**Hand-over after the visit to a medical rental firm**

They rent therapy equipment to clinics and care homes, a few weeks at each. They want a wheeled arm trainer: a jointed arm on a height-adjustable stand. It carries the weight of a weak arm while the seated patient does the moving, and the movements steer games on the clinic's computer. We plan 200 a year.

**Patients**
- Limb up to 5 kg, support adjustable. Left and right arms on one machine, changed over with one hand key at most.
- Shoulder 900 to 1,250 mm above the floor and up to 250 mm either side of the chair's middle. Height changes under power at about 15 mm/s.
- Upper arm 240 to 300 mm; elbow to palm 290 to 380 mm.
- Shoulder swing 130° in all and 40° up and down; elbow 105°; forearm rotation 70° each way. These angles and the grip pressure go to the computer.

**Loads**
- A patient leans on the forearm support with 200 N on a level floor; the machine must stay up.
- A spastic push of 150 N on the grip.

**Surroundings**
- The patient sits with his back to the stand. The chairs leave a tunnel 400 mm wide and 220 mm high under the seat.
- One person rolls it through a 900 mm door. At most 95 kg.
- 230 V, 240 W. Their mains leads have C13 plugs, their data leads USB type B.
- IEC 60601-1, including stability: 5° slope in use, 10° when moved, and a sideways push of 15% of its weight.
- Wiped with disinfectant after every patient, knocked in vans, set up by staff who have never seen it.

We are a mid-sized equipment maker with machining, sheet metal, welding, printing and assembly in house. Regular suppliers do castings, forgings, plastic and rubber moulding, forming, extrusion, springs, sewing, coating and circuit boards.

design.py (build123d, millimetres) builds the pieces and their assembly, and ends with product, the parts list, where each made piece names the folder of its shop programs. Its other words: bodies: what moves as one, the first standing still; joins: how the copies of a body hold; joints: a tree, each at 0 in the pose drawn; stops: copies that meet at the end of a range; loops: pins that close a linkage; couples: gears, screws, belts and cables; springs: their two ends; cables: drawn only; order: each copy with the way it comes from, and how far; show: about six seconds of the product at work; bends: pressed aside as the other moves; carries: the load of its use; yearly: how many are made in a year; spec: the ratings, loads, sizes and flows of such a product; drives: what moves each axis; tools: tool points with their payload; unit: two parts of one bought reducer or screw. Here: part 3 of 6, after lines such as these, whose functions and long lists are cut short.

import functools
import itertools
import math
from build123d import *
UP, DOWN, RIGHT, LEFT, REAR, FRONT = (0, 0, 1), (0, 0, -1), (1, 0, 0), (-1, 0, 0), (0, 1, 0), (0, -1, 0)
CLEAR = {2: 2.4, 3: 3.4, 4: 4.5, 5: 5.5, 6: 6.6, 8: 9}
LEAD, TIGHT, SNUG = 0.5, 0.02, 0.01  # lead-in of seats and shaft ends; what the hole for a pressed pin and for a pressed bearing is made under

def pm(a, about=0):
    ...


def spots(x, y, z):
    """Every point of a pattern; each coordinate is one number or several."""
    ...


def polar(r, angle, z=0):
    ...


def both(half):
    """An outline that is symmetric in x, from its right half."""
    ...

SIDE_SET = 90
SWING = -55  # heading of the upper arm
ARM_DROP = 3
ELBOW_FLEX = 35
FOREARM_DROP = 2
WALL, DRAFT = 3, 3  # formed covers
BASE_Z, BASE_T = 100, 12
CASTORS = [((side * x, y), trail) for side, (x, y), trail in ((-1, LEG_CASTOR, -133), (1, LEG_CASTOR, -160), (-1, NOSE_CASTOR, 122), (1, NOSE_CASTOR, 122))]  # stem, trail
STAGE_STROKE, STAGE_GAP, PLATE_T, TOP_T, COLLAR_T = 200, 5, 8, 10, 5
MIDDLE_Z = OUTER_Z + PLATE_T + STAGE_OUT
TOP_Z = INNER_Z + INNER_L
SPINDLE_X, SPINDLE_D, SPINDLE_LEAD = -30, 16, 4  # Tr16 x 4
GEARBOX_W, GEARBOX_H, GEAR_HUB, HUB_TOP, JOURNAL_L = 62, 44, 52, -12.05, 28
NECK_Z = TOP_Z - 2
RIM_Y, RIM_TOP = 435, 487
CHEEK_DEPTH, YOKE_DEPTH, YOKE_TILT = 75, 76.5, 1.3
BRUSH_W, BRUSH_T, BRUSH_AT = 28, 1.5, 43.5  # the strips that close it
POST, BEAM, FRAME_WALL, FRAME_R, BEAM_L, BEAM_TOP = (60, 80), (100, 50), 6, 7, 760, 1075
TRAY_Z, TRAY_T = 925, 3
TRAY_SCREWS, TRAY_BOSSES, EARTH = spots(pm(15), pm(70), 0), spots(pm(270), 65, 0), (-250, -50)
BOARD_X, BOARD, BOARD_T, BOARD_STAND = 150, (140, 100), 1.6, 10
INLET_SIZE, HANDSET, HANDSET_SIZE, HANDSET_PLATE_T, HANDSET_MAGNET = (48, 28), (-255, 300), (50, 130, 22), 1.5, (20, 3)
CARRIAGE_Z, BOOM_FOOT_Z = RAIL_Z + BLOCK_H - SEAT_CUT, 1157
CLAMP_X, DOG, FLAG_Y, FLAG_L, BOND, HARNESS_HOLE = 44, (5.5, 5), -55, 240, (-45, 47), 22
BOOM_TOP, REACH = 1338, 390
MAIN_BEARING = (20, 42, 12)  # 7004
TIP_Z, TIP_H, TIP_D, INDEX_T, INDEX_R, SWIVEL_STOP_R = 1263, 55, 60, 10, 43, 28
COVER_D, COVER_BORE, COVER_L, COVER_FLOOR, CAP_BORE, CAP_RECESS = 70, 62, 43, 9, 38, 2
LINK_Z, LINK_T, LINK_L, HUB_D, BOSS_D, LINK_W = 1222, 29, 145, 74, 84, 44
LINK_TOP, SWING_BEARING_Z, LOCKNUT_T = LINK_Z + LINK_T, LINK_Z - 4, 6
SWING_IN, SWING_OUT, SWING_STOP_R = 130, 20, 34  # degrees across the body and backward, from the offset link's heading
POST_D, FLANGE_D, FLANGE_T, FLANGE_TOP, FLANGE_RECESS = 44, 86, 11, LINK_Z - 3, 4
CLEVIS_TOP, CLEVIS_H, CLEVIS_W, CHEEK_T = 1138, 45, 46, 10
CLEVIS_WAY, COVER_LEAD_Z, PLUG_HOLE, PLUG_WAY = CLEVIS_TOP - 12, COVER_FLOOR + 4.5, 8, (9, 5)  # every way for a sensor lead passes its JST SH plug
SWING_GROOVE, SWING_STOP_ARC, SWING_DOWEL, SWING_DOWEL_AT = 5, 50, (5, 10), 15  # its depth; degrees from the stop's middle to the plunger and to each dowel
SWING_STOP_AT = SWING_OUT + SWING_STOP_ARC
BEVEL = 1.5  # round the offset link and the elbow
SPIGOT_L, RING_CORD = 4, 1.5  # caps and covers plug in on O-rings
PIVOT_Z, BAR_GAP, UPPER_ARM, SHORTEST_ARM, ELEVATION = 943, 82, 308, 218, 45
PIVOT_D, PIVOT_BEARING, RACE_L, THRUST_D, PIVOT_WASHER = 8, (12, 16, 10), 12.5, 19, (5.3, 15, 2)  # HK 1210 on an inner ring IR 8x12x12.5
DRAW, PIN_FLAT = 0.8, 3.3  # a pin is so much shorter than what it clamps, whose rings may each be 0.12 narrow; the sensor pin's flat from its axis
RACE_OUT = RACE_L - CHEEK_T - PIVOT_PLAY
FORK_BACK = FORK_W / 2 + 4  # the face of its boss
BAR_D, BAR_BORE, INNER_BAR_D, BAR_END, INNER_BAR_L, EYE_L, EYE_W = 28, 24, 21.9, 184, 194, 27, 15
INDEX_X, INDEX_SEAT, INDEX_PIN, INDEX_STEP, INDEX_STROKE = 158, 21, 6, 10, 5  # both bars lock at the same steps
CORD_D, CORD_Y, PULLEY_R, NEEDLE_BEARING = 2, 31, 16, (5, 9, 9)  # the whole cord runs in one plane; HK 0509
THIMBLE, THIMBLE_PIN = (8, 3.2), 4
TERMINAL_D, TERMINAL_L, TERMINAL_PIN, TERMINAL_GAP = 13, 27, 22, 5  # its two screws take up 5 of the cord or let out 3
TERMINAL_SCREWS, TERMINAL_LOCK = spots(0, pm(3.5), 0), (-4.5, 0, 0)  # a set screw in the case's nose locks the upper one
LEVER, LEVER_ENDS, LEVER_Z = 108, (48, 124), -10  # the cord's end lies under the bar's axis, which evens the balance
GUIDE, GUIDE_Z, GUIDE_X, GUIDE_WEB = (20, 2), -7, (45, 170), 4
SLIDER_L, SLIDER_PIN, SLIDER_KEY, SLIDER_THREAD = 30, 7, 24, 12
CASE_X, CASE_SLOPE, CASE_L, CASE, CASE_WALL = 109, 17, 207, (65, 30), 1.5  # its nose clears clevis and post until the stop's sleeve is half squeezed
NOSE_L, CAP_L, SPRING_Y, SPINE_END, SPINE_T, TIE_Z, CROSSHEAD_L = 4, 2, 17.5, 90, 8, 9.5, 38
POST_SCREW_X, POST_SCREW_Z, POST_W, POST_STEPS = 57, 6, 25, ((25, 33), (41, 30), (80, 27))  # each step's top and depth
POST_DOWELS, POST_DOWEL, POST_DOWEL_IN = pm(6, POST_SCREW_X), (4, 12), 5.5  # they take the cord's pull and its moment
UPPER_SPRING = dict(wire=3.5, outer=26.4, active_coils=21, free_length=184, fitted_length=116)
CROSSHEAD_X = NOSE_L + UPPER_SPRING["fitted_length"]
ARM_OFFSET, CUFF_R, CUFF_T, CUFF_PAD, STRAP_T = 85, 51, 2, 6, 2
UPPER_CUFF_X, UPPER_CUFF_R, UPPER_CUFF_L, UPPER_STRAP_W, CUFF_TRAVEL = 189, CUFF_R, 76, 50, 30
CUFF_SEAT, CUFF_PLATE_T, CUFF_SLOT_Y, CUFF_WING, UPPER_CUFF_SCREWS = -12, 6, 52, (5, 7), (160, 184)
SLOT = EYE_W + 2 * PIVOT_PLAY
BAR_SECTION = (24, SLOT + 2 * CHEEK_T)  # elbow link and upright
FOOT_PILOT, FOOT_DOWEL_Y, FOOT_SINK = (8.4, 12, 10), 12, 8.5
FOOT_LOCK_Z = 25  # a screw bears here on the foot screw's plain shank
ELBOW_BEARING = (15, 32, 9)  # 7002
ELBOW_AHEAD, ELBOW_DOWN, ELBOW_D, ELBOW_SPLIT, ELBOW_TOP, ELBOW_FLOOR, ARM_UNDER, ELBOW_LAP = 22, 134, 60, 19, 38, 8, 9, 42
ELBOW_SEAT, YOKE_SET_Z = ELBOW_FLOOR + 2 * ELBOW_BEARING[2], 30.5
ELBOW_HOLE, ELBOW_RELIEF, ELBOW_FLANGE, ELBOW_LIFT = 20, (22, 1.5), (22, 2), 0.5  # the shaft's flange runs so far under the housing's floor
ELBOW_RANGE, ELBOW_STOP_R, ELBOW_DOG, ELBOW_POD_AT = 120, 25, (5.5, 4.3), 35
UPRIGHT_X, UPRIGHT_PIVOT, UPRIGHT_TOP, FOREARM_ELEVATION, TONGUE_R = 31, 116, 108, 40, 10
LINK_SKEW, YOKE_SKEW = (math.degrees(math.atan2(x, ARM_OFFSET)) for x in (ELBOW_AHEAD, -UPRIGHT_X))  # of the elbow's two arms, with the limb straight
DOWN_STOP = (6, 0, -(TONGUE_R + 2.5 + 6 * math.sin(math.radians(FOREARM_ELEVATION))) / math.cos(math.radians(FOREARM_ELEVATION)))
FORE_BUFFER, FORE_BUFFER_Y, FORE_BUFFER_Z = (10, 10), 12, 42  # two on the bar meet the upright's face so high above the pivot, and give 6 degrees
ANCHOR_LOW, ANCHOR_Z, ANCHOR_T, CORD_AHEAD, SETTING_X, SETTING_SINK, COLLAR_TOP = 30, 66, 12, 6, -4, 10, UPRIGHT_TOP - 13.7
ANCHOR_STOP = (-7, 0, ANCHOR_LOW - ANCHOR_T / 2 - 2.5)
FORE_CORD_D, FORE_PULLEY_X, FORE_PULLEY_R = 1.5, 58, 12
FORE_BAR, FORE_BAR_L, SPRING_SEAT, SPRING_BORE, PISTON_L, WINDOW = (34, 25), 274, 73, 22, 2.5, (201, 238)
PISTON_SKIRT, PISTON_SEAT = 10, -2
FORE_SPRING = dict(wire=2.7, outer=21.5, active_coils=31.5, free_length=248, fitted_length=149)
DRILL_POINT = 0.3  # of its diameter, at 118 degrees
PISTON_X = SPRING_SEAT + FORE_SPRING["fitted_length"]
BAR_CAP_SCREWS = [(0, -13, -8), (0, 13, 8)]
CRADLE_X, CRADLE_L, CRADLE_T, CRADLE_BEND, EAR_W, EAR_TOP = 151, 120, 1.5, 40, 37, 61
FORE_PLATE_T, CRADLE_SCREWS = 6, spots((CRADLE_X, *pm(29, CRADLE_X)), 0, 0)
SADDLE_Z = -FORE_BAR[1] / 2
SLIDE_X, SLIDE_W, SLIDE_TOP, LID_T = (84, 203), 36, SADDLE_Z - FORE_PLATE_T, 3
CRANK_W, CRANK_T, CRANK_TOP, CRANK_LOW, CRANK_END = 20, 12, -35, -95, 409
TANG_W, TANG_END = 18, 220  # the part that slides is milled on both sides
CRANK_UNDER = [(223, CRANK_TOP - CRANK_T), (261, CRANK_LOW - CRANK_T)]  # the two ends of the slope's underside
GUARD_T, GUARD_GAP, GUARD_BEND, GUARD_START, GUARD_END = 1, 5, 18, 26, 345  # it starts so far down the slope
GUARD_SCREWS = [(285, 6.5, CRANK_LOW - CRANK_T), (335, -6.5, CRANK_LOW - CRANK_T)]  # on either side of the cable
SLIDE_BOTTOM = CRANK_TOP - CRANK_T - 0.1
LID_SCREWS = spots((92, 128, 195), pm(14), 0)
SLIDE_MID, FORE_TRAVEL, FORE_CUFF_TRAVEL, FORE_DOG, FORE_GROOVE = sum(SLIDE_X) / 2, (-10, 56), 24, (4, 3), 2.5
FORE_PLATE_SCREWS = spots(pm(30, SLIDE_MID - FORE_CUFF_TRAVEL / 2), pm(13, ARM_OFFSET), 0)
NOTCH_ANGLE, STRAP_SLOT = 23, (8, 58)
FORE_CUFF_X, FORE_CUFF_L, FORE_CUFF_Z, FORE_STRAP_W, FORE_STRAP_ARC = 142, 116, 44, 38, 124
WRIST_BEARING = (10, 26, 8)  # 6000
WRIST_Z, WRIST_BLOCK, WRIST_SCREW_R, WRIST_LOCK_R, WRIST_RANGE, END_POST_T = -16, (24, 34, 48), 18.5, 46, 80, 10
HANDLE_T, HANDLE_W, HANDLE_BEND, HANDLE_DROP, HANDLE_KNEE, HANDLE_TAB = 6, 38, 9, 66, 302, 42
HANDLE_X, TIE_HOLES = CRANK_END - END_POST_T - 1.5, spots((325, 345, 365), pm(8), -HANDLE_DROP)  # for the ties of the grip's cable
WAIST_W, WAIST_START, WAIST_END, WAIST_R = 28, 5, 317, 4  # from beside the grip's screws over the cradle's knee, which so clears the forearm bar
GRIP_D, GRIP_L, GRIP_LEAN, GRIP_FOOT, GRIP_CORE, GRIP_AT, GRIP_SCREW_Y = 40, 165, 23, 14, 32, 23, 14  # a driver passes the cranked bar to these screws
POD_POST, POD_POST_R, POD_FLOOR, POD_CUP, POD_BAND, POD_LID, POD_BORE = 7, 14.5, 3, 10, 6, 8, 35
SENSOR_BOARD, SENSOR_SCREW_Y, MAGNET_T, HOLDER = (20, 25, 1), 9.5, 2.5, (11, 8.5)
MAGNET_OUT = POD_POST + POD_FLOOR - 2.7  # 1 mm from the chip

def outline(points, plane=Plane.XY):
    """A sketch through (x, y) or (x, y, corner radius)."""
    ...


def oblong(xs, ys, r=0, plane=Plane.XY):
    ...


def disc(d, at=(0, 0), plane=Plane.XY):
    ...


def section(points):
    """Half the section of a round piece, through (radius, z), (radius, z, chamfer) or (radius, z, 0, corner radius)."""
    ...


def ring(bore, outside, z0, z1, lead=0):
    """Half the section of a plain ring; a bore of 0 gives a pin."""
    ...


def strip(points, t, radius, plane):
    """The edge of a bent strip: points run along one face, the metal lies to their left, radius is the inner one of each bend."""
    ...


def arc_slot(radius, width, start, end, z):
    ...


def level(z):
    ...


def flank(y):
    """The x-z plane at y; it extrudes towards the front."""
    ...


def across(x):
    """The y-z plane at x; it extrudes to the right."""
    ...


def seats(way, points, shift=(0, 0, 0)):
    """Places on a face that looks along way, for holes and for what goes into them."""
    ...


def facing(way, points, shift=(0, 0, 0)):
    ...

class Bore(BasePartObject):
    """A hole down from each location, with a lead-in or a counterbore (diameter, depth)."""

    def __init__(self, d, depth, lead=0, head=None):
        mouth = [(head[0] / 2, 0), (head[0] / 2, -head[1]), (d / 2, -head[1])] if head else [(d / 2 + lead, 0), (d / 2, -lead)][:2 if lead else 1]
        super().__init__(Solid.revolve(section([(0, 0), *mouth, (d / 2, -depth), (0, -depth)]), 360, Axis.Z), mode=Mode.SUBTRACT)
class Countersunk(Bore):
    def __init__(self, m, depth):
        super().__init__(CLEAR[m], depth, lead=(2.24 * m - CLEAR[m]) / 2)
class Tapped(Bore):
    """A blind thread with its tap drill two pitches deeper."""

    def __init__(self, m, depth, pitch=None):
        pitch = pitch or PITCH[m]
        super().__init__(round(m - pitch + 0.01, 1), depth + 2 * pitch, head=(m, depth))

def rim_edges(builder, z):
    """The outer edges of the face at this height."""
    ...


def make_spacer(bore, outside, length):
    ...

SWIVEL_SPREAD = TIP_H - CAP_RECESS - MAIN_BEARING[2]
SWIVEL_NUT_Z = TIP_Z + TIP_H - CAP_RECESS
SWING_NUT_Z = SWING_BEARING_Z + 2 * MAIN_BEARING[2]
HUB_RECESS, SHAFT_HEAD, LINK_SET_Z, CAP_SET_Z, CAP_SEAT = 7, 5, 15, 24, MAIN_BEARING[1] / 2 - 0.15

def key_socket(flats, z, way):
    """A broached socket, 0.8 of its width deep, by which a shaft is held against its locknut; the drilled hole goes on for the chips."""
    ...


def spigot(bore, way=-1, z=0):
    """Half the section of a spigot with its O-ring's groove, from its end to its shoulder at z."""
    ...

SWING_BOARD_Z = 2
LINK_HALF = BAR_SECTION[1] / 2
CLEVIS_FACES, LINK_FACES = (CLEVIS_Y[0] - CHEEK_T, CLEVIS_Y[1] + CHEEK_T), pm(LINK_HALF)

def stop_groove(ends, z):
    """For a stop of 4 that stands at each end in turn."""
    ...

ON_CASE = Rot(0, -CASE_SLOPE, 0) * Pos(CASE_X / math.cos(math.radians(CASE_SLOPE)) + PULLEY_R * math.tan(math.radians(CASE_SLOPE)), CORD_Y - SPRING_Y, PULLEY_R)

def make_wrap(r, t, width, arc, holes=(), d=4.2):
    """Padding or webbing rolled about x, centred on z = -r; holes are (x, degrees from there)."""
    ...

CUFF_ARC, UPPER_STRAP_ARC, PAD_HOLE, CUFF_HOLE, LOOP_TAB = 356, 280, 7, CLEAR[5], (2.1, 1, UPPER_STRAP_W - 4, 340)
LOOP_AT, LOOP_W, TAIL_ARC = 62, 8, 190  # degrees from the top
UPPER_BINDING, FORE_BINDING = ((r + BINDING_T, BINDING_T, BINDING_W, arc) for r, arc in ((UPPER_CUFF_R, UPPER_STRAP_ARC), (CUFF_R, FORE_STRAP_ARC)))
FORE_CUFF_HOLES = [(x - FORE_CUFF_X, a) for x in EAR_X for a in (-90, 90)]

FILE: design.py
TIES, CORD_RUNS, CASE_ROOM = spots(0, pm(TIE_Z), 0), spots(pm(SPRING_Y), 0, 0), (CASE[0] / 2 - CASE_WALL, CASE[1] / 2 - CASE_WALL)


def make_case_nose():
    """Its outer face is z = 0, x runs across the case. The springs stand on it."""
    with BuildPart() as nose:
        extrude(oblong(pm(CASE[0] / 2), pm(CASE[1] / 2), CASE_WALL), NOSE_L)
        with facing(DOWN, TIES):
            Countersunk(4, NOSE_L)
        with facing(DOWN, TERMINAL_SCREWS, CORD_RUNS[0]):
            Countersunk(3, NOSE_L)
        with facing(DOWN, [TERMINAL_LOCK], CORD_RUNS[0]):
            Bore(3, NOSE_L)  # M3
        with Locations(*seats(DOWN, CORD_RUNS[1:]), *seats(UP, CORD_RUNS[1:], (0, 0, NOSE_L))):
            Bore(7, NOSE_L, 1)  # the cord runs clear of this one
    return nose.part


def make_case_cap():
    with BuildPart() as cap:
        extrude(oblong(pm(CASE[0] / 2), pm(CASE[1] / 2), CASE_WALL), CAP_L)
        with facing(DOWN, TIES):
            Bore(CLEAR[4], CAP_L)
    return cap.part


def make_case_spine():
    """Parts the springs, and ties nose and cap to the post."""
    h, (start, end) = CASE_ROOM[1], pm(5.5, POST_SCREW_X)
    with BuildPart() as spine:
        extrude(outline([(NOSE_L, -h), (SPINE_END, -h), (SPINE_END, h - 0.2), (end, h - 0.2), (end, POST_SCREW_Z, 1), (start, POST_SCREW_Z, 1), (start, h - 0.2), (NOSE_L, h - 0.2)],
                        Plane.XZ), SPINE_T / 2, both=True)
        with facing(LEFT, spots(NOSE_L, 0, pm(TIE_Z))):
            Tapped(4, 14)
        with facing(RIGHT, spots(SPINE_END, 0, pm(TIE_Z))):
            Tapped(4, 14)
        with facing(UP, [(POST_SCREW_X, 0, POST_SCREW_Z)]):
            Bore(CLEAR[5], CASE[1])
        with facing(DOWN, spots(POST_DOWELS, 0, -h)):
            Bore(POST_DOWEL[0] + TIGHT, 6)
    return spine.part


def make_crosshead():
    """The springs bear on z = 0."""
    w, h = CASE_ROOM[0] - 0.3, CASE_ROOM[1] - 0.3
    with BuildPart() as head:
        extrude(oblong(pm(w), pm(h), 2), CROSSHEAD_L)
        extrude(oblong(pm(SPRING_Y + 5), pm(NEEDLE_BEARING[2] / 2 + 0.2), 3.2), CROSSHEAD_L, mode=Mode.SUBTRACT)
        for side in (1, -1):  # the cap's screws pass over the ends of the pin
            extrude(oblong(pm(3.5), (side * (TIE_Z - 2.3), side * 2 * h), 3.1), CROSSHEAD_L, dir=UP, mode=Mode.SUBTRACT)
        with facing(REAR, [(0, h, CROSSHEAD_L / 2)]):
            Bore(5 - TIGHT, 2 * h)
        with facing(LEFT, [(-w, 0, CROSSHEAD_L / 2)]):
            Bore(5 - TIGHT, w - SPRING_Y)
    return head.part


def make_coil(spring):
    with BuildPart() as coil:
        revolve(ring(spring["outer"] - 2 * spring["wire"], spring["outer"], 0, spring["fitted_length"]), Axis.Z)
    return coil.part


def make_upper_spring():
    return make_coil(UPPER_SPRING)


# ================================================================ A4: elbow
LINK_FOOT, LINK_REACH = ELBOW_TOP - ELBOW_DOWN, math.hypot(ELBOW_AHEAD, ARM_OFFSET)


def foot_holes(z):
    """In the foot of the elbow link and of the upright: a hollow dowel round the screw, and a dowel that clocks the bar."""
    with facing(DOWN, [(0, 0, z)]):
        Bore(FOOT_PILOT[1] - TIGHT, FOOT_PILOT[2] / 2, 0.3)
        Tapped(8, 22)
    with facing(DOWN, [(0, FOOT_DOWEL_Y, z)]):
        Bore(5 - TIGHT, 10)


def make_elbow_link():
    r = BAR_SECTION[0] / 2
    with BuildPart() as link:
        extrude(outline(both([(r, LINK_FOOT), (r, BAR_GAP + r, r)]), Plane.XZ), LINK_HALF, both=True)
        for span in (pm(32), (BAR_GAP - 32, BAR_GAP + 32)):
            extrude(oblong(pm(SLOT / 2), span, 5.5, Plane.YZ), r, both=True, mode=Mode.SUBTRACT)
        with facing(FRONT, spots(0, -LINK_HALF, (0, BAR_GAP))):
            Bore(PIVOT_BEARING[1] - TIGHT, 2 * LINK_HALF, 0.3)
        with facing(FRONT, spots(0, -LINK_HALF, pm(POD_POST_R))):
            Bore(3, CHEEK_T)  # M3
        foot_holes(LINK_FOOT)
    return link.part


def make_elbow_half(skew, z0, z1):
    """A disc from z0 to z1 whose slotted arm, along y, carries an upright bar; that has a dowel hole for each limb."""
    reach, half, (x, y, _) = ARM_OFFSET / math.cos(math.radians(skew)), BAR_SECTION[0] / 2, polar(FOOT_DOWEL_Y, 90 - skew)
    with BuildSketch() as plan:
        Circle(ELBOW_D / 2)
        add([oblong(pm(half), (0, reach)), disc(BAR_SECTION[1], (0, reach))])
        fillet([v for v in plan.vertices() if abs(abs(v.X) - half) < 0.01], 7)
    with BuildPart() as arm:
        extrude(Pos(0, 0, ARM_UNDER) * (plan.sketch & oblong(pm(ELBOW_D), (ELBOW_LAP, 2 * reach))), ELBOW_TOP - ARM_UNDER)
        extrude(Pos(0, 0, z0) * (plan.sketch & oblong(pm(ELBOW_D), (-ELBOW_D, ELBOW_LAP + 2 * half))), z1 - z0)
        extrude(oblong((49, 69), pm(5.5, 24), 5.5, Plane.YZ), ELBOW_D, both=True, mode=Mode.SUBTRACT)
        with facing(DOWN, [(0, reach, ARM_UNDER)]):
            Bore(CLEAR[8], ELBOW_TOP, head=(14, FOOT_SINK))
        with facing(UP, [(0, reach, ELBOW_TOP)]):
            Bore(FOOT_PILOT[1] + TIGHT, FOOT_PILOT[2] / 2 + LEAD, 0.3)
        with facing(UP, spots(x, pm(y, reach), ELBOW_TOP)):
            Bore(5 + TIGHT, 7)
    return arm.part


def make_elbow_housing():
    half = make_elbow_half(LINK_SKEW, 0, ELBOW_SPLIT)
    with BuildPart() as housing:
        add(half)
        chamfer(rim_edges(housing, 0), BEVEL)
        extrude(disc(40), ELBOW_SEAT)
        with facing(UP, [(0, 0, ELBOW_SEAT)]):
            Bore(ELBOW_BEARING[1] - SNUG, ELBOW_SEAT - ELBOW_FLOOR, LEAD)
            Bore(ELBOW_HOLE, ELBOW_SEAT)
        with facing(UP, [(0, 0, ELBOW_FLOOR)]):
            Bore(*ELBOW_RELIEF)  # clears the inner ring
        with facing(LEFT, [(-LINK_HALF, LINK_REACH, FOOT_LOCK_Z)]):
            Bore(8, LINK_HALF)  # M8
        with facing(DOWN, [(0, ELBOW_STOP_R, 0)]):
            Bore(12, ELBOW_SEAT)  # M12; the drill grazes the bearings' boss
        with facing(DOWN, [polar(POD_POST_R, ELBOW_POD_AT + a) for a in (0, 180)]):
            Tapped(3, 5)
    return housing.part


def make_elbow_yoke():
    """The stop screw runs in one groove for a left limb and in the other for a right one."""
    under, straight = ELBOW_SPLIT + 0.5, LINK_SKEW - YOKE_SKEW
    half = make_elbow_half(YOKE_SKEW, under, ELBOW_TOP)
    with BuildPart() as yoke:
        add(half)
        chamfer(rim_edges(yoke, ELBOW_TOP), BEVEL)
        extrude(disc(41, plane=level(under)), ELBOW_SEAT + 1 - under, mode=Mode.SUBTRACT)
        extrude(disc(19.5, plane=level(ELBOW_SEAT)), 2)  # bears on the inner ring
        for start in (90 + straight, 90 - straight - ELBOW_RANGE):
            extrude(arc_slot(ELBOW_STOP_R, ELBOW_DOG[0] + 0.2, start, start + ELBOW_RANGE, under), ELBOW_DOG[1] + LEAD, mode=Mode.SUBTRACT)
        extrude(disc(CAP_BORE, plane=level(ELBOW_TOP)) - disc(26, plane=level(ELBOW_TOP)), -SPIGOT_L - 0.2, mode=Mode.SUBTRACT)
        with facing(UP, [(0, 0, ELBOW_TOP)]):
            Bore(CAP_BORE, CAP_RECESS, LEAD)
            Bore(ELBOW_BEARING[0], ELBOW_TOP - ELBOW_SEAT)
        with facing(LEFT, [(-ELBOW_D / 2, 0, YOKE_SET_Z)]):
            Bore(4, ELBOW_D / 2, head=(5, 11))  # M4
    return yoke.part


def make_elbow_stop():
    """M12, for the foot screws' 6 mm key; its dog stands on z = 0. Backed out, it stays above the sensor's cup."""
    with BuildPart() as screw:
        revolve(section([(0, ELBOW_DOG[1] - 20), (6, ELBOW_DOG[1] - 20, 0.6), (6, 0, 0.6), (ELBOW_DOG[0] / 2, 0), (ELBOW_DOG[0] / 2, ELBOW_DOG[1], 0.3), (0, ELBOW_DOG[1])]), Axis.Z)
        extrude(hexagon(6, ELBOW_DOG[1] - 20), 7, mode=Mode.SUBTRACT)
    return screw.part


def make_elbow_shaft():
    """Its flange keeps the forearm and the bearings from lifting out of the housing."""
    r, nut, rim, end = ELBOW_BEARING[0] / 2, ELBOW_TOP - CAP_RECESS, ELBOW_FLANGE[0] / 2, -ELBOW_LIFT - ELBOW_FLANGE[1]
    with BuildPart() as shaft:  # M15 x 1 on top
        revolve(section([(0, end), (rim, end, LEAD), (rim, -ELBOW_LIFT), (9.75, -ELBOW_LIFT), (9.75, ELBOW_FLOOR), (r, ELBOW_FLOOR), (r, nut - 3), (r - 0.8, nut - 3),
                         (r - 0.8, nut - 0.5), (r, nut - 0.5), (r, nut + 5.5, 0.8), (0, nut + 5.5)]), Axis.Z)
        key_socket(6, nut + 5.5, -1)
        with facing(DOWN, [(0, 0, end)]):
            Bore(HOLDER[0], HOLDER[1] - MAGNET_OUT - end)
    return shaft.part


# ================================================================ A5: forearm elevation and its spring
UPRIGHT_FOOT = ELBOW_TOP - UPRIGHT_PIVOT


def make_upright():
    """The origin is the forearm's pivot."""
    r = BAR_SECTION[0] / 2
    with BuildPart() as upright:
        extrude(outline(both([(r, UPRIGHT_FOOT), (r, UPRIGHT_TOP, 6)]), Plane.XZ), LINK_HALF, both=True)
        extrude(oblong(pm(SLOT / 2), (-36, UPRIGHT_TOP - 13), 3.2, Plane.YZ), r, both=True, mode=Mode.SUBTRACT)
        with facing(REAR, [(0, LINK_HALF, 0)]):
            Bore(PIVOT_BEARING[1] - TIGHT, 2 * LINK_HALF, 0.3)
        with facing(REAR, spots(0, LINK_HALF, pm(POD_POST_R))):
            Bore(3, CHEEK_T)  # M3
        with facing(REAR, [DOWN_STOP, ANCHOR_STOP], (0, LINK_HALF, 0)):
            Bore(5 - TIGHT, 33)
        with facing(REAR, spots(CORD_AHEAD, LINK_HALF, tuple(range(ANCHOR_LOW, ANCHOR_LOW + 51, 10)))):
            Bore(3, CHEEK_T)  # the anchor's pin shows the setting here
        with facing(UP, [(SETTING_X, 0, UPRIGHT_TOP)]):
            Bore(8.5, 14, head=(13.5, SETTING_SINK))
        foot_holes(UPRIGHT_FOOT)
    return upright.part


def make_cord_anchor():
    """Rides on the setting screw."""
    back, half = -BAR_SECTION[0] / 2 - 0.1, SLOT / 2 - 0.1
    with BuildPart() as anchor:
        extrude(outline([(back - 3, -12), (back, -12), (back, -half), (11.5, -half), (11.5, half), (back, half), (back, 12), (back - 3, 12)]), ANCHOR_T / 2, both=True)
        extrude(oblong((CORD_AHEAD - THIMBLE[0] / 2 - 0.7, 20), pm(THIMBLE[1] / 2 + 0.1), 1.6), ANCHOR_T, both=True, mode=Mode.SUBTRACT)
        for side in (1, -1):  # the cutter runs on past each lip's corner
            extrude(oblong((back, back + 3.2), pm(5, side * (half + 3.4)), 1.6), ANCHOR_T, both=True, mode=Mode.SUBTRACT)
        with facing(UP, [(SETTING_X, 0, ANCHOR_T / 2)]):
            Bore(8, ANCHOR_T)  # M8
        with facing(REAR, [(CORD_AHEAD, half, 0)]):
            Bore(THIMBLE_PIN - TIGHT, SLOT)
    return anchor.part


BUFFER_SEAT = Rot(0, FOREARM_ELEVATION, 0) * Pos(BAR_SECTION[0] / 2 + FORE_BUFFER[1], 0, FORE_BUFFER_Z) * Rot(0, -90, 0)

def make_forearm_bar():
    w, h, root = FORE_BAR[0] / 2, FORE_BAR[1] / 2, 33
    top, front = (BUFFER_SEAT * Pos(FORE_BUFFER[0] / 2 + 1, 0, 0)).position, FORE_PULLEY_X + 8
    foot = top.X - (top.Z - h) * math.tan(math.radians(FOREARM_ELEVATION))
    with BuildPart() as bar:
        extrude(oblong((root, FORE_BAR_L), pm(h), 0, Plane.XZ), w, both=True)
        boss = [(root, 0), (front + 4, 0), (front + 4, h), (front, h, 3.1), (front, top.Z, 2), (top.X, top.Z), (foot, h, 3.1), (root, h)]
        extrude(outline(boss, Plane.XZ), w, both=True)  # carries the buffers and the pulley's pin
        extrude(outline([(-TONGUE_R, -TONGUE_R, TONGUE_R), (24, -TONGUE_R, 12), (root, -h), (root, h), (24, TONGUE_R, 12), (-TONGUE_R, TONGUE_R, TONGUE_R)], Plane.XZ), EYE_W / 2, both=True)
        for start, half in ((15, 3.3), (root, NEEDLE_BEARING[2] / 2 + 0.2)):  # for the cord and its pulley
            extrude(oblong((start, SPRING_SEAT + 2), pm(half), 3.3, level(-4)), 3 * h, mode=Mode.SUBTRACT)
        extrude(oblong(WINDOW, pm(3.5), 3.5, Plane.XZ), w, both=True, mode=Mode.SUBTRACT)
        seat = SPRING_SEAT + DRILL_POINT * (SPRING_BORE - FORE_SPRING["outer"])  # the spring sits in the drill's cone
        revolve(outline([(seat - DRILL_POINT * SPRING_BORE, 0), (seat, SPRING_BORE / 2), (FORE_BAR_L, SPRING_BORE / 2), (FORE_BAR_L, 0)]), Axis.X, mode=Mode.SUBTRACT)
        with facing(RIGHT, BAR_CAP_SCREWS, (FORE_BAR_L, 0, 0)):
            Tapped(3, 8)
        with facing(REAR, [(0, EYE_W / 2, 0)]):
            Bore(PIVOT_D, EYE_W, 0.3)
        with facing(LEFT, [(-TONGUE_R, 0, 0)]):
            Bore(4, TONGUE_R)  # M4
        with Locations(*[BUFFER_SEAT * Pos(0, y, 0) for y in pm(FORE_BUFFER_Y)]):
            Tapped(4, 7.5)
        with facing(REAR, [(FORE_PULLEY_X, w, FORE_PULLEY_R)]):
            Bore(5 - TIGHT, 29)
        with facing(DOWN, FORE_PLATE_SCREWS, (0, -ARM_OFFSET, -h)):
            Tapped(4, 7)
    return bar.part


def make_forearm_spring():
    return make_coil(FORE_SPRING)


def make_piston():
    with BuildPart() as piston:
        revolve(section([(0, -PISTON_SKIRT), (7.7, -PISTON_SKIRT, 1), (7.7, 0), (SPRING_BORE / 2 - 0.1, 0), (SPRING_BORE / 2 - 0.1, PISTON_L, LEAD), (0, PISTON_L)]), Axis.Z)
        with facing(UP, TERMINAL_SCREWS, (0, 0, PISTON_L)):
            Bore(CLEAR[3], PISTON_L + PISTON_SKIRT, head=(6, PISTON_L - PISTON_SEAT))
    return piston.part


def make_bar_cap():
    with BuildPart() as cap:
        extrude(oblong(pm(FORE_BAR[0] / 2), pm(FORE_BAR[1] / 2), 4), 2)
        with facing(DOWN, [p[1:] for p in BAR_CAP_SCREWS]):
            Bore(CLEAR[3], 2)
    return cap.part


# ================================================================ forearm
def make_forearm_plate():
    """Its slots let cuff and slide move towards the elbow; turned end for end with them, it serves the bar's other side."""
    with BuildPart() as plate:
        extrude(oblong(pm(54, SLIDE_MID), (-SLIDE_W / 2, ARM_OFFSET + FORE_BAR[0] / 2 + 4), 4), FORE_PLATE_T)
        extrude(oblong(pm(32, SLIDE_MID), (28, 60), 8), FORE_PLATE_T, mode=Mode.SUBTRACT)
        for x, y, _ in FORE_PLATE_SCREWS:
            extrude(oblong((x - 2.05, x + FORE_CUFF_TRAVEL + 2.05), pm(2.15, y), 2.15), FORE_PLATE_T, mode=Mode.SUBTRACT)
        with facing(DOWN, CRADLE_SCREWS):
            Bore(CLEAR[4], FORE_PLATE_T)
    return plate.part


def make_slide_block():
    side, knob_z = SLIDE_W / 2, CRANK_TOP - CRANK_T / 2
    with BuildPart() as block:
        extrude(oblong(SLIDE_X, pm(side), 2, level(SLIDE_TOP)), SLIDE_BOTTOM - SLIDE_TOP)
        extrude(oblong(SLIDE_X, pm(TANG_W / 2 + 0.05), 0, level(CRANK_TOP + 0.05)), -20, mode=Mode.SUBTRACT)
        for span in ((91, 138), (149, 196)):
            extrude(oblong(span, pm(3.5, -34), 3.5, flank(-side)), -1.5, mode=Mode.SUBTRACT)
        with facing(UP, CRADLE_SCREWS, (0, 0, SLIDE_TOP)):
            Tapped(4, 9)
        with facing(DOWN, LID_SCREWS, (0, 0, SLIDE_BOTTOM)):
            Tapped(4, 8)
        with facing(REAR, [(SLIDE_MID, side, knob_z)]):
            Bore(6, side - TANG_W / 2)  # M6
    return block.part


def make_slide_lid():
    with BuildPart() as lid:
        extrude(oblong(SLIDE_X, pm(SLIDE_W / 2 + 1), 2), LID_T)
        with facing(DOWN, LID_SCREWS):
            Bore(CLEAR[4], LID_T)
    return lid.part


def make_cradle():
    half, side = CRADLE_L / 2, CUFF_R + CRADLE_T
    notch, y, z = half - EAR_W, CUFF_R - CRADLE_BEND, SADDLE_Z + CRADLE_T + CRADLE_BEND

    def ray(angle):
        """A point beyond the sheet, so many degrees round its bend."""
        return y + 2 * CRADLE_BEND * math.cos(math.radians(angle)), z - 2 * CRADLE_BEND * math.sin(math.radians(angle))

    with BuildPart() as cradle:
        extrude(strip([(-side, EAR_TOP), (-side, SADDLE_Z), (side, SADDLE_Z), (side, EAR_TOP)], CRADLE_T, CRADLE_BEND, Plane.YZ), half, both=True)
        extrude(outline(both([(y, z), ray(NOTCH_ANGLE), (2 * side, 2 * EAR_TOP)]), Plane.YZ), notch, both=True, mode=Mode.SUBTRACT)
        corners = cradle.edges().filter_by(lambda e: abs(e.length - CRADLE_T) < 0.01)
        fillet(corners.filter_by(lambda e: e.center().Z > EAR_TOP - 1), 12)
        fillet(cradle.edges().filter_by(lambda e: abs(e.length - CRADLE_T) < 0.01 and abs(abs(e.center().X) - notch) < 0.01 and e.center().Z < z - 1), 8)
        for x in pm(half - EAR_W / 2):
            for way in (1, -1):
                extrude(outline([(way * p[0], p[1]) for p in ((y, z), *map(ray, STRAP_SLOT))], across(x)), 8, both=True, mode=Mode.SUBTRACT)
            extrude(disc(4.2, (x, FORE_CUFF_Z), Plane.XZ), side, both=True, mode=Mode.SUBTRACT)
        with facing(DOWN, CRADLE_SCREWS, (-CRADLE_X, 0, SADDLE_Z)):
            Bore(CLEAR[4], CRADLE_T)
    return cradle.part


def make_forearm_cuff():
    return make_wrap(CUFF_R, CUFF_T, FORE_CUFF_L, CUFF_ARC, FORE_CUFF_HOLES)


def make_forearm_pad():
    return make_wrap(CUFF_R - CUFF_T, CUFF_PAD, FORE_CUFF_L, CUFF_ARC, FORE_CUFF_HOLES, PAD_HOLE)


def make_forearm_strap():
    return make_wrap(CUFF_R + STRAP_T, STRAP_T, FORE_STRAP_W, FORE_STRAP_ARC)


def make_forearm_binding():
    return make_wrap(*FORE_BINDING)


def make_cranked_bar():
    """The clamp's dog point runs in a groove in either side of the tang, and ends its travel; three turns out, it lets the bar go."""
    post, top, under = CRANK_END - END_POST_T, WRIST_Z + WRIST_BLOCK[2] / 2, CRANK_LOW - CRANK_T
    with BuildPart() as bar:
        extrude(outline([(48, CRANK_TOP, 2), (230, CRANK_TOP, 16), (268, CRANK_LOW, 6.5), (post, CRANK_LOW, 6.5), (post, top, 2), (CRANK_END, top),
                         (CRANK_END, under, 17), (*CRANK_UNDER[1], GUARD_BEND), (*CRANK_UNDER[0], 6.5), (48, CRANK_TOP - CRANK_T, 2)], Plane.XZ), CRANK_W / 2, both=True)
        for side in (1, -1):
            extrude(oblong((0, TANG_END), pm(CRANK_T, CRANK_TOP - CRANK_T / 2), 0, flank(side * TANG_W / 2)), -side * CRANK_W, mode=Mode.SUBTRACT)
            groove = stop_groove([SLIDE_MID - end for end in FORE_TRAVEL[::-1]], 0)
            extrude(flank(side * TANG_W / 2) * Pos(0, CRANK_TOP - CRANK_T / 2) * groove, side * FORE_GROOVE, mode=Mode.SUBTRACT)
        with facing(DOWN, GUARD_SCREWS):
            Tapped(3, 7)
        with facing(LEFT, [(post, 0, WRIST_Z)]):
            Bore(16, END_POST_T)
        with facing(LEFT, [(post, 0, WRIST_Z + WRIST_SCREW_R)]):
            Bore(CLEAR[4], END_POST_T)
        with facing(LEFT, [(post, 0, WRIST_Z - WRIST_SCREW_R)]):
            Countersunk(4, END_POST_T)
        with facing(LEFT, [(post, 0, WRIST_Z - WRIST_LOCK_R)]):
            Bore(10, END_POST_T)  # M10 x 1
    return bar.part


def guard_line():
    """The guard's outer face follows the cranked bar's underside."""
    top, knee = (Vector(*p) for p in CRANK_UNDER)
    slope, off = (knee - top).normalized(), GUARD_GAP + GUARD_T
    out = Vector(slope.Y, -slope.X)
    corner = knee + (out + Vector(0, -1)) * (off / (1 - out.Y))
    return [tuple(top + slope * GUARD_START + out * off)[:2], tuple(corner)[:2], (GUARD_END, corner.Y)]


def make_cable_guard():
    with BuildPart() as guard:
        extrude(strip(guard_line(), GUARD_T, GUARD_BEND + GUARD_GAP, Plane.XZ), CRANK_W / 2, both=True)
        with facing(UP, GUARD_SCREWS, (0, 0, -GUARD_GAP)):
            Bore(3.2, GUARD_T)
    return guard.part


# ================================================================ A6: forearm rotation and grip
WRIST_SEAT = 2 * WRIST_BEARING[2]


def make_wrist_block():
    """z runs along the forearm from the cranked bar's end, y is up."""
    length, w, h = WRIST_BLOCK
    with BuildPart() as block:
        extrude(oblong(pm(w / 2), pm(h / 2), 3), length)
        with facing(DOWN, [(0, 0, 0)]):
            Bore(WRIST_BEARING[1], WRIST_SEAT, LEAD)
            Bore(17, length)
        with facing(DOWN, spots(0, pm(WRIST_SCREW_R), 0)):
            Tapped(4, 11)
        with facing(UP, spots(0, pm(POD_POST_R), length)):
            Tapped(3, 5)
    return block.part


WRIST_SPACER = CRANK_END - HANDLE_X
WRIST_SHAFT_END = DRAW - WRIST_SPACER - HANDLE_T


def make_wrist_shaft():
    r, top = WRIST_BEARING[0] / 2, WRIST_BLOCK[0] + 1
    with BuildPart() as shaft:
        revolve(section([(0, WRIST_SHAFT_END), (r, WRIST_SHAFT_END, 0.3), (r, WRIST_SEAT), (7, WRIST_SEAT), (7, top, 0.3), (0, top)]), Axis.Z)
        extrude(oblong(pm(10), (4, 10), 0, level(WRIST_SHAFT_END)), HANDLE_T + 1, mode=Mode.SUBTRACT)  # driving flat
        with facing(DOWN, [(0, 0, WRIST_SHAFT_END)]):
            Tapped(5, 12)
        with facing(UP, [(0, 0, top)]):
            Bore(HOLDER[0], HOLDER[1] - MAGNET_OUT + 1)
    return shaft.part


def make_wrist_spacer():
    return make_spacer(WRIST_BEARING[0] + 0.1, 15, WRIST_SPACER)


ON_TAB = Pos(HANDLE_KNEE, 0, -HANDLE_DROP) * Rot(0, GRIP_LEAN, 0) * Pos(-GRIP_AT, 0, 0)
TAB_END = (ON_TAB * Pos(GRIP_AT - HANDLE_TAB, 0, 0)).position
HANDLE_LINE = [(HANDLE_X - HANDLE_T, 13), (HANDLE_X - HANDLE_T, -HANDLE_DROP), (HANDLE_KNEE, -HANDLE_DROP), (TAB_END.X, TAB_END.Z)]


def make_grip_cradle():
    """x runs along the forearm, on the wrist's axis. The hub's shoulders meet a screw head at each end of the turn."""
    inside, half = HANDLE_X - HANDLE_T, HANDLE_W / 2
    shoulder = [tuple((Rot(0, 0, 90 - WRIST_RANGE) * Pos(r, -3.5)).position)[:2] for r in (11, 21)]
    with BuildPart() as cradle:
        extrude(strip(HANDLE_LINE, HANDLE_T, HANDLE_BEND, Plane.XZ), half, both=True)
        for span, plane in (((WAIST_START, GRIP_AT + HANDLE_T), Plane(ON_TAB)), ((HANDLE_KNEE - HANDLE_T, WAIST_END), level(-HANDLE_DROP))):
            extrude([oblong(span, (side * WAIST_W / 2, side * HANDLE_W), WAIST_R, plane) for side in (1, -1)], 2 * HANDLE_T, both=True, mode=Mode.SUBTRACT)
        extrude(oblong(pm(half), (-25, 20), 0, across(inside)), HANDLE_T, mode=Mode.SUBTRACT)
        extrude(outline(both([(half, -25), (shoulder[1][0], -8, 10), (*shoulder[1], 1), (*shoulder[0], 1), (shoulder[0][0], 12, 10)]), across(inside)), HANDLE_T)
        extrude(disc(10.2, plane=across(inside)) & oblong(pm(6), (-6, 4.1), 0, across(inside)), HANDLE_T, dir=RIGHT, mode=Mode.SUBTRACT)
        with facing(RIGHT, [(HANDLE_X, 0, -WRIST_LOCK_R)]):
            Bore(6.2, HANDLE_T)
        with facing(UP, TIE_HOLES):
            Bore(CLEAR[4], HANDLE_T)
        with Locations(*[ON_TAB * Pos(0, y, 0) for y in pm(GRIP_SCREW_Y)]):
            Bore(CLEAR[4], HANDLE_T)
    return cradle.part


def make_grip_core():
    """The sleeve seals on two lands; the air round the waist reaches the pressure sensor by a cross hole."""
    r, waist = GRIP_CORE / 2, 13
    with BuildPart() as core:
        revolve(section([(0, 0), (GRIP_D / 2, 0, LEAD), (GRIP_D / 2, GRIP_FOOT), (r, GRIP_FOOT), (r, 30), (waist, 30), (waist, GRIP_L - 16), (r, GRIP_L - 16), (r, GRIP_L, 1), (0, GRIP_L)]), Axis.Z)
        with facing(DOWN, [(0, 0, 0)]):
            Bore(16, 24)
            Bore(9, 60, head=(10, 34))  # M10 x 1
        with facing(DOWN, spots(0, pm(GRIP_SCREW_Y), 0)):
            Tapped(4, 11)
        with facing(RIGHT, [(waist, 0, 50)]):
            Bore(2.5, waist)
        with facing(RIGHT, [(GRIP_D / 2, 0, GRIP_FOOT / 2)]):
            Bore(PLUG_HOLE, GRIP_D / 2)
    return core.part


def make_grip_sleeve():
    with BuildPart() as sleeve:
        revolve(ring(GRIP_CORE, GRIP_D, 0, GRIP_L - GRIP_FOOT), Axis.Z)
    return sleeve.part


def make_pressure_sensor():
    with BuildPart() as sensor:
        extrude(hexagon(11, 0), -12)
        revolve(ring(2, 10, 0, 8), Axis.Z)
    return sensor.part


# ================================================================ sensor pods
def make_sensor_cup():
    with BuildPart() as cup:
        revolve(section([(6.5, 0), (19.5, 0, 1), (19.5, POD_CUP, 0.3), (POD_BORE / 2, POD_CUP, LEAD), (POD_BORE / 2, POD_FLOOR), (6.5, POD_FLOOR)]), Axis.Z)
        with facing(DOWN, spots(pm(POD_POST_R), 0, 0)):
            Bore(3.2, POD_FLOOR)
        with facing(DOWN, spots(0, pm(SENSOR_SCREW_Y), 0)):
            Bore(2, POD_FLOOR)  # M2
    return cup.part


def make_sensor_ring():
    bore, r = POD_BORE / 2 - 2.5, POD_BORE / 2 + 0.7
    with BuildPart() as band:
        revolve(section([(bore, -SPIGOT_L), *spigot(POD_BORE), (r, 0), (r, POD_BAND), *spigot(POD_BORE, 1, POD_BAND)[::-1], (bore, POD_BAND + SPIGOT_L)]), Axis.Z)
        extrude(oblong(pm(PLUG_WAY[0] / 2), pm(PLUG_WAY[1] / 2, POD_BAND / 2), PLUG_WAY[1] / 2, Plane.YZ), POD_BORE, both=True, mode=Mode.SUBTRACT)  # cables in and out
    return band.part


def make_sensor_lid():
    with BuildPart() as lid:
        revolve(section([(POD_BORE / 2, 0, LEAD), (20, 0, LEAD), (20, POD_LID, 1), (0, POD_LID), (0, POD_LID - 2), (POD_BORE / 2, POD_LID - 2)]), Axis.Z)
    return lid.part


def make_sensor_board():
    with BuildPart() as board:
        extrude(oblong(pm(SENSOR_BOARD[0] / 2), pm(SENSOR_BOARD[1] / 2)), SENSOR_BOARD[2])
        with facing(DOWN, spots(0, pm(SENSOR_SCREW_Y), 0)):
            Bore(2.2, SENSOR_BOARD[2])
    return board.part


# ================================================================ standard parts
SOCKET = {2: (3.8, 1.5), 3: (5.5, 2.5), 4: (7, 3), 5: (8.5, 4), 6: (10, 5), 8: (13, 6)}  # ISO 4762: head, key
BUTTON = {3: (5.7, 2), 4: (7.6, 2.5), 5: (9.5, 3), 6: (10.5, 4), 8: (14, 5)}  # ISO 7380


def hexagon(flats, z):
    return outline([polar(flats / math.sqrt(3), 60 * k)[:2] for k in range(6)], level(z))


@functools.cache
def make_screw(name):
    """A screw by its name, such as ISO4762 M5x12; it bears on z = 0."""
    kind, size = name.split()
    d, length = map(float, size.lstrip("M").split("x"))
    tip = [(0, -length), (d / 2, -length, 0.1 * d)]
    if kind == "ISO4762":
        top, key, head = d, SOCKET[d][1], [(d / 2, 0), (SOCKET[d][0] / 2, 0), (SOCKET[d][0] / 2, d, 0.1 * d)]
    elif kind == "ISO7380":
        top, key, head = 0.55 * d, BUTTON[d][1], [(d / 2, 0), (BUTTON[d][0] / 2, 0), (BUTTON[d][0] / 2, 0.08 * d), (0.75 * d, 0.38 * d), (0.4 * d, 0.55 * d)]
    elif kind == "ISO10642":
        top, key, head = 0, BUTTON[d][1], [(d / 2, -0.62 * d), (1.12 * d, 0)]
    elif kind == "ISO4026":
        top, key, head = 0, d / 2, [(d / 2, 0)]
    else:  # tapping screw
        top, key, tip = 0.75 * d, d / 2, [(0, -length), (0.1 * d, -length), (d / 2, 0.8 * d - length)]
        head = [(d / 2, 0), (0.95 * d, 0), (0.95 * d, top, 0.3 * d)]
    with BuildPart() as screw:
        revolve(section(tip + head + [(0, top)]), Axis.Z)
        extrude(hexagon(key, top), -0.4 * d, mode=Mode.SUBTRACT)
    return screw.part


@functools.cache
def make_round(bore, outside, length, lead=0):
    """Dowel pins, magnets, washers, spacers and stand-offs, standing on z = 0."""
    with BuildPart() as part:
        revolve(ring(bore, outside, 0, length, lead), Axis.Z)
    return part.part


def make_set_collar(bore, outside, length, screw):
    """Its set screw stands along x."""
    with BuildPart() as collar:
        revolve(ring(bore, outside, 0, length, 0.3), Axis.Z)
        with facing(RIGHT, [(outside / 2, 0, length / 2)]):
            Bore(screw, outside / 2)
    return collar.part


def make_inner_ring(size):
    return make_round(size[0], size[0] + 0.32 * (size[1] - size[0]), size[2])


def make_outer_ring(size):
    return make_round(size[0] + 0.32 * (size[1] - size[0]) + 0.1, size[1], size[2], 0.3)


def make_thumb_screw(d, length):
    """DIN 653; it bears on z = 0."""
    with BuildPart() as screw:
        revolve(section([(0, -length), (d / 2, -length, LEAD), (d / 2, 0), (2 * d, 0, 0.4), (2 * d, 0.8 * d, 0.4), (0, 0.8 * d)]), Axis.Z)
    return screw.part


def make_nut(d, flats, t):
    with BuildPart() as nut:
        extrude(hexagon(flats, 0) - disc(d), t)
    return nut.part


def make_locknut(d, outside, t):
    with BuildPart() as nut:
        revolve(section([(d / 2, 0), (outside / 2 - 3, 0), (outside / 2, 2), (outside / 2, t), (d / 2, t)]), Axis.Z)
        with PolarLocations(outside / 2, 4):
            Box(4, 4, 2 * t, mode=Mode.SUBTRACT)
    return nut.part


LUG_T = 0.8


def make_earth_lug():
    with BuildPart() as lug:
        extrude(disc(8) + oblong(pm(2), (0, 14)) - disc(4.3), LUG_T)
        extrude(oblong(pm(2), (0, 3.4), 1, flank(8)), -6)
    return lug.part


def make_binding_post(grip):
    """The sleeve of a binding screw M3; its head bears on z = 0."""
    with BuildPart() as post:
        revolve(section([(0, 1.6), (2.5, 1.4), (4.5, 0.6), (4.5, 0), (2, 0), (2, 0.2 - grip), (1.5, 0.2 - grip), (1.5, 0.6), (0, 0.6)]), Axis.Z)
    return post.part


def make_binding_screw(grip):
    with BuildPart() as screw:
        revolve(section([(0, 2), (2.5, 1.8), (4.5, 0.6), (4.5, 0), (1.5, 0), (1.5, -grip, 0.3), (0, -grip)]), Axis.Z)
        extrude(hexagon(2, 2), -1.4, mode=Mode.SUBTRACT)
    return screw.part


# ================================================================ where the links stand
def frame(origin, z_dir, x_dir):
    return Plane(origin, x_dir=x_dir, z_dir=z_dir).location


def on(base, way, points, shift=(0, 0, 0)):
    return [base * seat for seat in seats(way, points, shift)]


def at(base, x=0, y=0, z=0):
    return [round(v, 3) for v in (base * Pos(x, y, z)).position]


def along(base, way):
    return [round(v, 6) for v in (base * Pos(*way)).position - base.position]


FLOOR = Rot(0, 0, 90)  # the machine's own frame: x along the head, the patient towards -y
ON_MIDDLE, ON_GEAR = FLOOR * Pos(0, 0, MIDDLE_Z), FLOOR * Pos(SPINDLE_X, 0, TOP_Z)
ON_STRIP = ON_GEAR * frame((0, -GEARBOX_W / 2, 0), FRONT, RIGHT)
ON_FRONT, ON_REAR = FLOOR * frame((0, 0, NECK_Z), FRONT, RIGHT), FLOOR * frame((0, 0, NECK_Z), REAR, LEFT)
ON_TRAY = FLOOR * frame((0, -POST[1] / 2 - TRAY_T, TRAY_Z), REAR, LEFT)
ON_HANDSET = ON_REAR * Pos(*HANDSET, CHEEK_DEPTH)
UNDER_RIM = Rot(YOKE_TILT, 0, 0) * Pos(0, RIM_TOP - WALL, -40) * Rot(DRAFT, 0, 0) * Pos(0, -BRUSH_T / 2, BRUSH_AT)
BRUSHES = [ON_FRONT * UNDER_RIM * Rot(90, 0, 0), ON_REAR * UNDER_RIM * frame((0, 0, 0), REAR, LEFT)]
ON_BOARD = ON_TRAY * Pos(-BOARD_X, 0, BOARD_STAND)
ON_EARTH = ON_TRAY * Pos(-EARTH[0], EARTH[1], TRAY_T)
ON_BOOM = FLOOR * Pos(SIDE_SET, 0, 0)
ON_BOND = ON_BOOM * Pos(*BOND, CARRIAGE_Z + PLATE_T)
EARTH_LUGS = [ON_EARTH * Pos(0, 0, 0.5), ON_EARTH * Pos(0, 0, 4.5) * Rot(0, 0, 90), ON_BOND * Pos(0, 0, 0.5) * Rot(0, 0, -90)]
A1 = ON_BOOM * Pos(0, -REACH, 0)
A2 = A1 * Pos(LINK_L, 0, 0) * Rot(0, 0, SWING)
SHOULDER = A2 * Pos(0, 0, PIVOT_Z)
LOWER, UPPER = (SHOULDER * Pos(0, 0, z) * Rot(0, ARM_DROP, 0) for z in (0, BAR_GAP))
BAR_ENDS = [bar * Pos(UPPER_ARM, 0, 0) for bar in (LOWER, UPPER)]
IN_CASE = UPPER * ON_CASE
CASE_NOSE, CASE_CAP = IN_CASE * frame((0, 0, 0), RIGHT, REAR), IN_CASE * frame((CASE_L, 0, 0), LEFT, FRONT)

UPPER_CUFF = LOWER * Pos(UPPER_CUFF_X, -ARM_OFFSET, CUFF_SEAT + UPPER_CUFF_R)
ON_STRAP = UPPER_CUFF * Rot(LOOP_AT, 0, 0) * Pos(0, 0, UPPER_CUFF_R + STRAP_T + LOOP_TAB[0])
LOOP_TILT = math.degrees(math.asin(LOOP_W / 2 / (UPPER_CUFF_R + STRAP_T + LOOP_TAB[0])))
ON_LOOP = ON_STRAP * Rot(LOOP_TILT, 0, 0) * Pos(0, -LOOP_W / 2, 0)
ON_GUIDE = LOWER * frame((0, CORD_Y, GUIDE_Z), RIGHT, UP)
SLIDER = ON_GUIDE * Pos(0, 0, LEVER - SLIDER_PIN)
BAR_PLUNGERS = [bar * frame(Vector(way) * INDEX_SEAT + Vector(INDEX_X, 0, 0), way, RIGHT) for bar, way in ((LOWER, UP), (UPPER, REAR))]
ELBOW = BAR_ENDS[0] * Rot(0, -ARM_DROP, 0)
A4 = ELBOW * Pos(ELBOW_AHEAD, -ARM_OFFSET, -ELBOW_DOWN)
ON_YOKE = A4 * Rot(0, 0, -ELBOW_FLEX)
HOUSING, YOKE_ARM = A4 * Rot(0, 0, LINK_SKEW), ON_YOKE * Rot(0, 0, YOKE_SKEW)
UPRIGHT = ON_YOKE * Pos(UPRIGHT_X, ARM_OFFSET, UPRIGHT_PIVOT)
FEET = [ELBOW * Pos(0, 0, LINK_FOOT), UPRIGHT * Pos(0, 0, UPRIGHT_FOOT)]
FORE_SETTING = UPRIGHT * Pos(SETTING_X, 0, 0)
FORE_COLLAR = FORE_SETTING * frame((0, 0, COLLAR_TOP), DOWN, LEFT)
A5 = UPRIGHT * Rot(0, FOREARM_DROP, 0)
CORD_PULLEYS = [place * Rot(90, 0, 0) for place in (IN_CASE * Pos(CROSSHEAD_X + CROSSHEAD_L / 2, 0, 0) * Rot(-90, 0, 0), A5 * Pos(FORE_PULLEY_X, 0, FORE_PULLEY_R))]
ON_PISTON = A5 * frame((PISTON_X, 0, 0), RIGHT, REAR)
CORD_TERMINALS = [CASE_NOSE * Pos(-SPRING_Y, 0, NOSE_L + TERMINAL_GAP), ON_PISTON * Pos(0, 0, -PISTON_SKIRT - TERMINAL_GAP) * Rot(180, 0, 0)]
THIMBLES = [place * Rot(90, 0, 0) for place in (LOWER * Pos(LEVER, CORD_Y, LEVER_Z), UPRIGHT * Pos(CORD_AHEAD, 0, ANCHOR_Z), *(end * Pos(0, 0, TERMINAL_PIN) for end in CORD_TERMINALS))]
FORE_BUFFERS = [A5 * BUFFER_SEAT * Pos(0, y, 0) for y in pm(FORE_BUFFER_Y)]
FOREARM = A5 * Pos(0, -ARM_OFFSET, 0)
FORE_CUFF = FOREARM * Pos(FORE_CUFF_X, 0, FORE_CUFF_Z)
LENGTH_KNOB = FOREARM * frame((SLIDE_MID, TANG_W / 2 - FORE_GROOVE + FORE_DOG[1], CRANK_TOP - CRANK_T / 2), REAR, UP)
A6 = FOREARM * Pos(0, 0, WRIST_Z)
WRIST = A6 * frame((CRANK_END, 0, 0), RIGHT, REAR)
GRIP = A6 * ON_TAB

CASTOR_PLACES = [FLOOR * Pos(*stem, BASE_Z) * Rot(0, 0, trail) for stem, trail in CASTORS]
PIVOTS = [(LOWER, CLEVIS_FACES), (UPPER, CLEVIS_FACES), (BAR_ENDS[0], LINK_FACES), (BAR_ENDS[1], LINK_FACES), (A5, LINK_FACES)]
PIVOT_SEATS = [on(pivot, (0, side, 0), [(0, y, 0)])[0] for pivot, faces in PIVOTS for side, y in zip((-1, 1), faces)]
SENSOR_PINS = [BAR_ENDS[0] * Rot(90, 0, 0), A5 * Rot(-90, 0, 180)]
BEHIND_FORKS = [on(bar, REAR, [(0, FORK_BACK + RACE_L, 0)])[0] for bar in (LOWER, UPPER)]
RACES = [seat * Pos(0, 0, RACE_OUT - RACE_L) for seat in PIVOT_SEATS] + [BEHIND_FORKS[1] * Pos(0, 0, -RACE_L)]  # the last is the shoulder pulley's
NEEDLE_CUPS = [seat * Pos(0, 0, -CHEEK_T) for seat in PIVOT_SEATS + BEHIND_FORKS[1:]]
SCREWED_SEATS = [seat for k, seat in enumerate(PIVOT_SEATS) if k not in (4, 9)]  # the other two carry a magnet
MAIN_BEARINGS = [A1 * Pos(0, 0, TIP_Z), A1 * Pos(0, 0, TIP_Z + SWIVEL_SPREAD), A2 * Pos(0, 0, SWING_BEARING_Z), A2 * Pos(0, 0, SWING_BEARING_Z + MAIN_BEARING[2])]
ELBOW_BEARINGS = [A4 * Pos(0, 0, ELBOW_FLOOR + k * ELBOW_BEARING[2]) for k in (0, 1)]
WRIST_BEARINGS = [WRIST * Pos(0, 0, k * WRIST_BEARING[2]) for k in (0, 1)]
PODS = [ELBOW * frame((0, -LINK_HALF, 0), FRONT, UP), HOUSING * frame((0, 0, 0), DOWN, polar(1, ELBOW_POD_AT)),
        UPRIGHT * frame((0, LINK_HALF, 0), REAR, UP), WRIST * frame((0, 0, WRIST_BLOCK[0]), UP, REAR)]
POD_RINGS = [pod * Pos(0, 0, POD_POST + POD_CUP) * Rot(0, 0, turn) for pod, turn in zip(PODS, (35, 100, 180, 0))]
SWING_CAP = A2 * Pos(0, 0, LINK_TOP) * Rot(0, 0, 120 - SWING)
SENSOR_BOARDS = [A1 * Pos(0, 0, TIP_Z + TIP_H + COVER_FLOOR), SWING_CAP * Pos(0, 0, SWING_BOARD_Z)] + [pod * Pos(0, 0, POD_POST + POD_FLOOR) for pod in PODS]
MAGNETS = [base * Pos(0, 0, nut + LOCKNUT_T) for base, nut in ((A1, SWIVEL_NUT_Z), (A2, SWING_NUT_Z))] + [pod * Pos(0, 0, MAGNET_OUT - MAGNET_T) for pod in PODS]
SWIVEL_PLUNGER = A1 * Pos(INDEX_R, 0, TIP_Z) * Rot(0, 0, -30)
SWING_PLUNGER = A1 * Pos(LINK_L - SWING_STOP_R, 0, LINK_TOP) * Rot(0, 0, -50)
ON_SWING_STOP = A2 * Pos(0, 0, FLANGE_TOP - SWING_GROOVE) * Rot(0, 0, 180 - SWING_STOP_AT)
WRIST_PLUNGER = A6 * frame((CRANK_END, 0, -WRIST_LOCK_R), RIGHT, DOWN)
SHAFT_SCREWS = on(A1, REAR, [(0, MAIN_BEARING[0] / 2 + 10, LINK_Z + LINK_SET_Z)]) + on(YOKE_ARM, LEFT, [(-ELBOW_BEARING[0] / 2 - 10, 0, YOKE_SET_Z)])
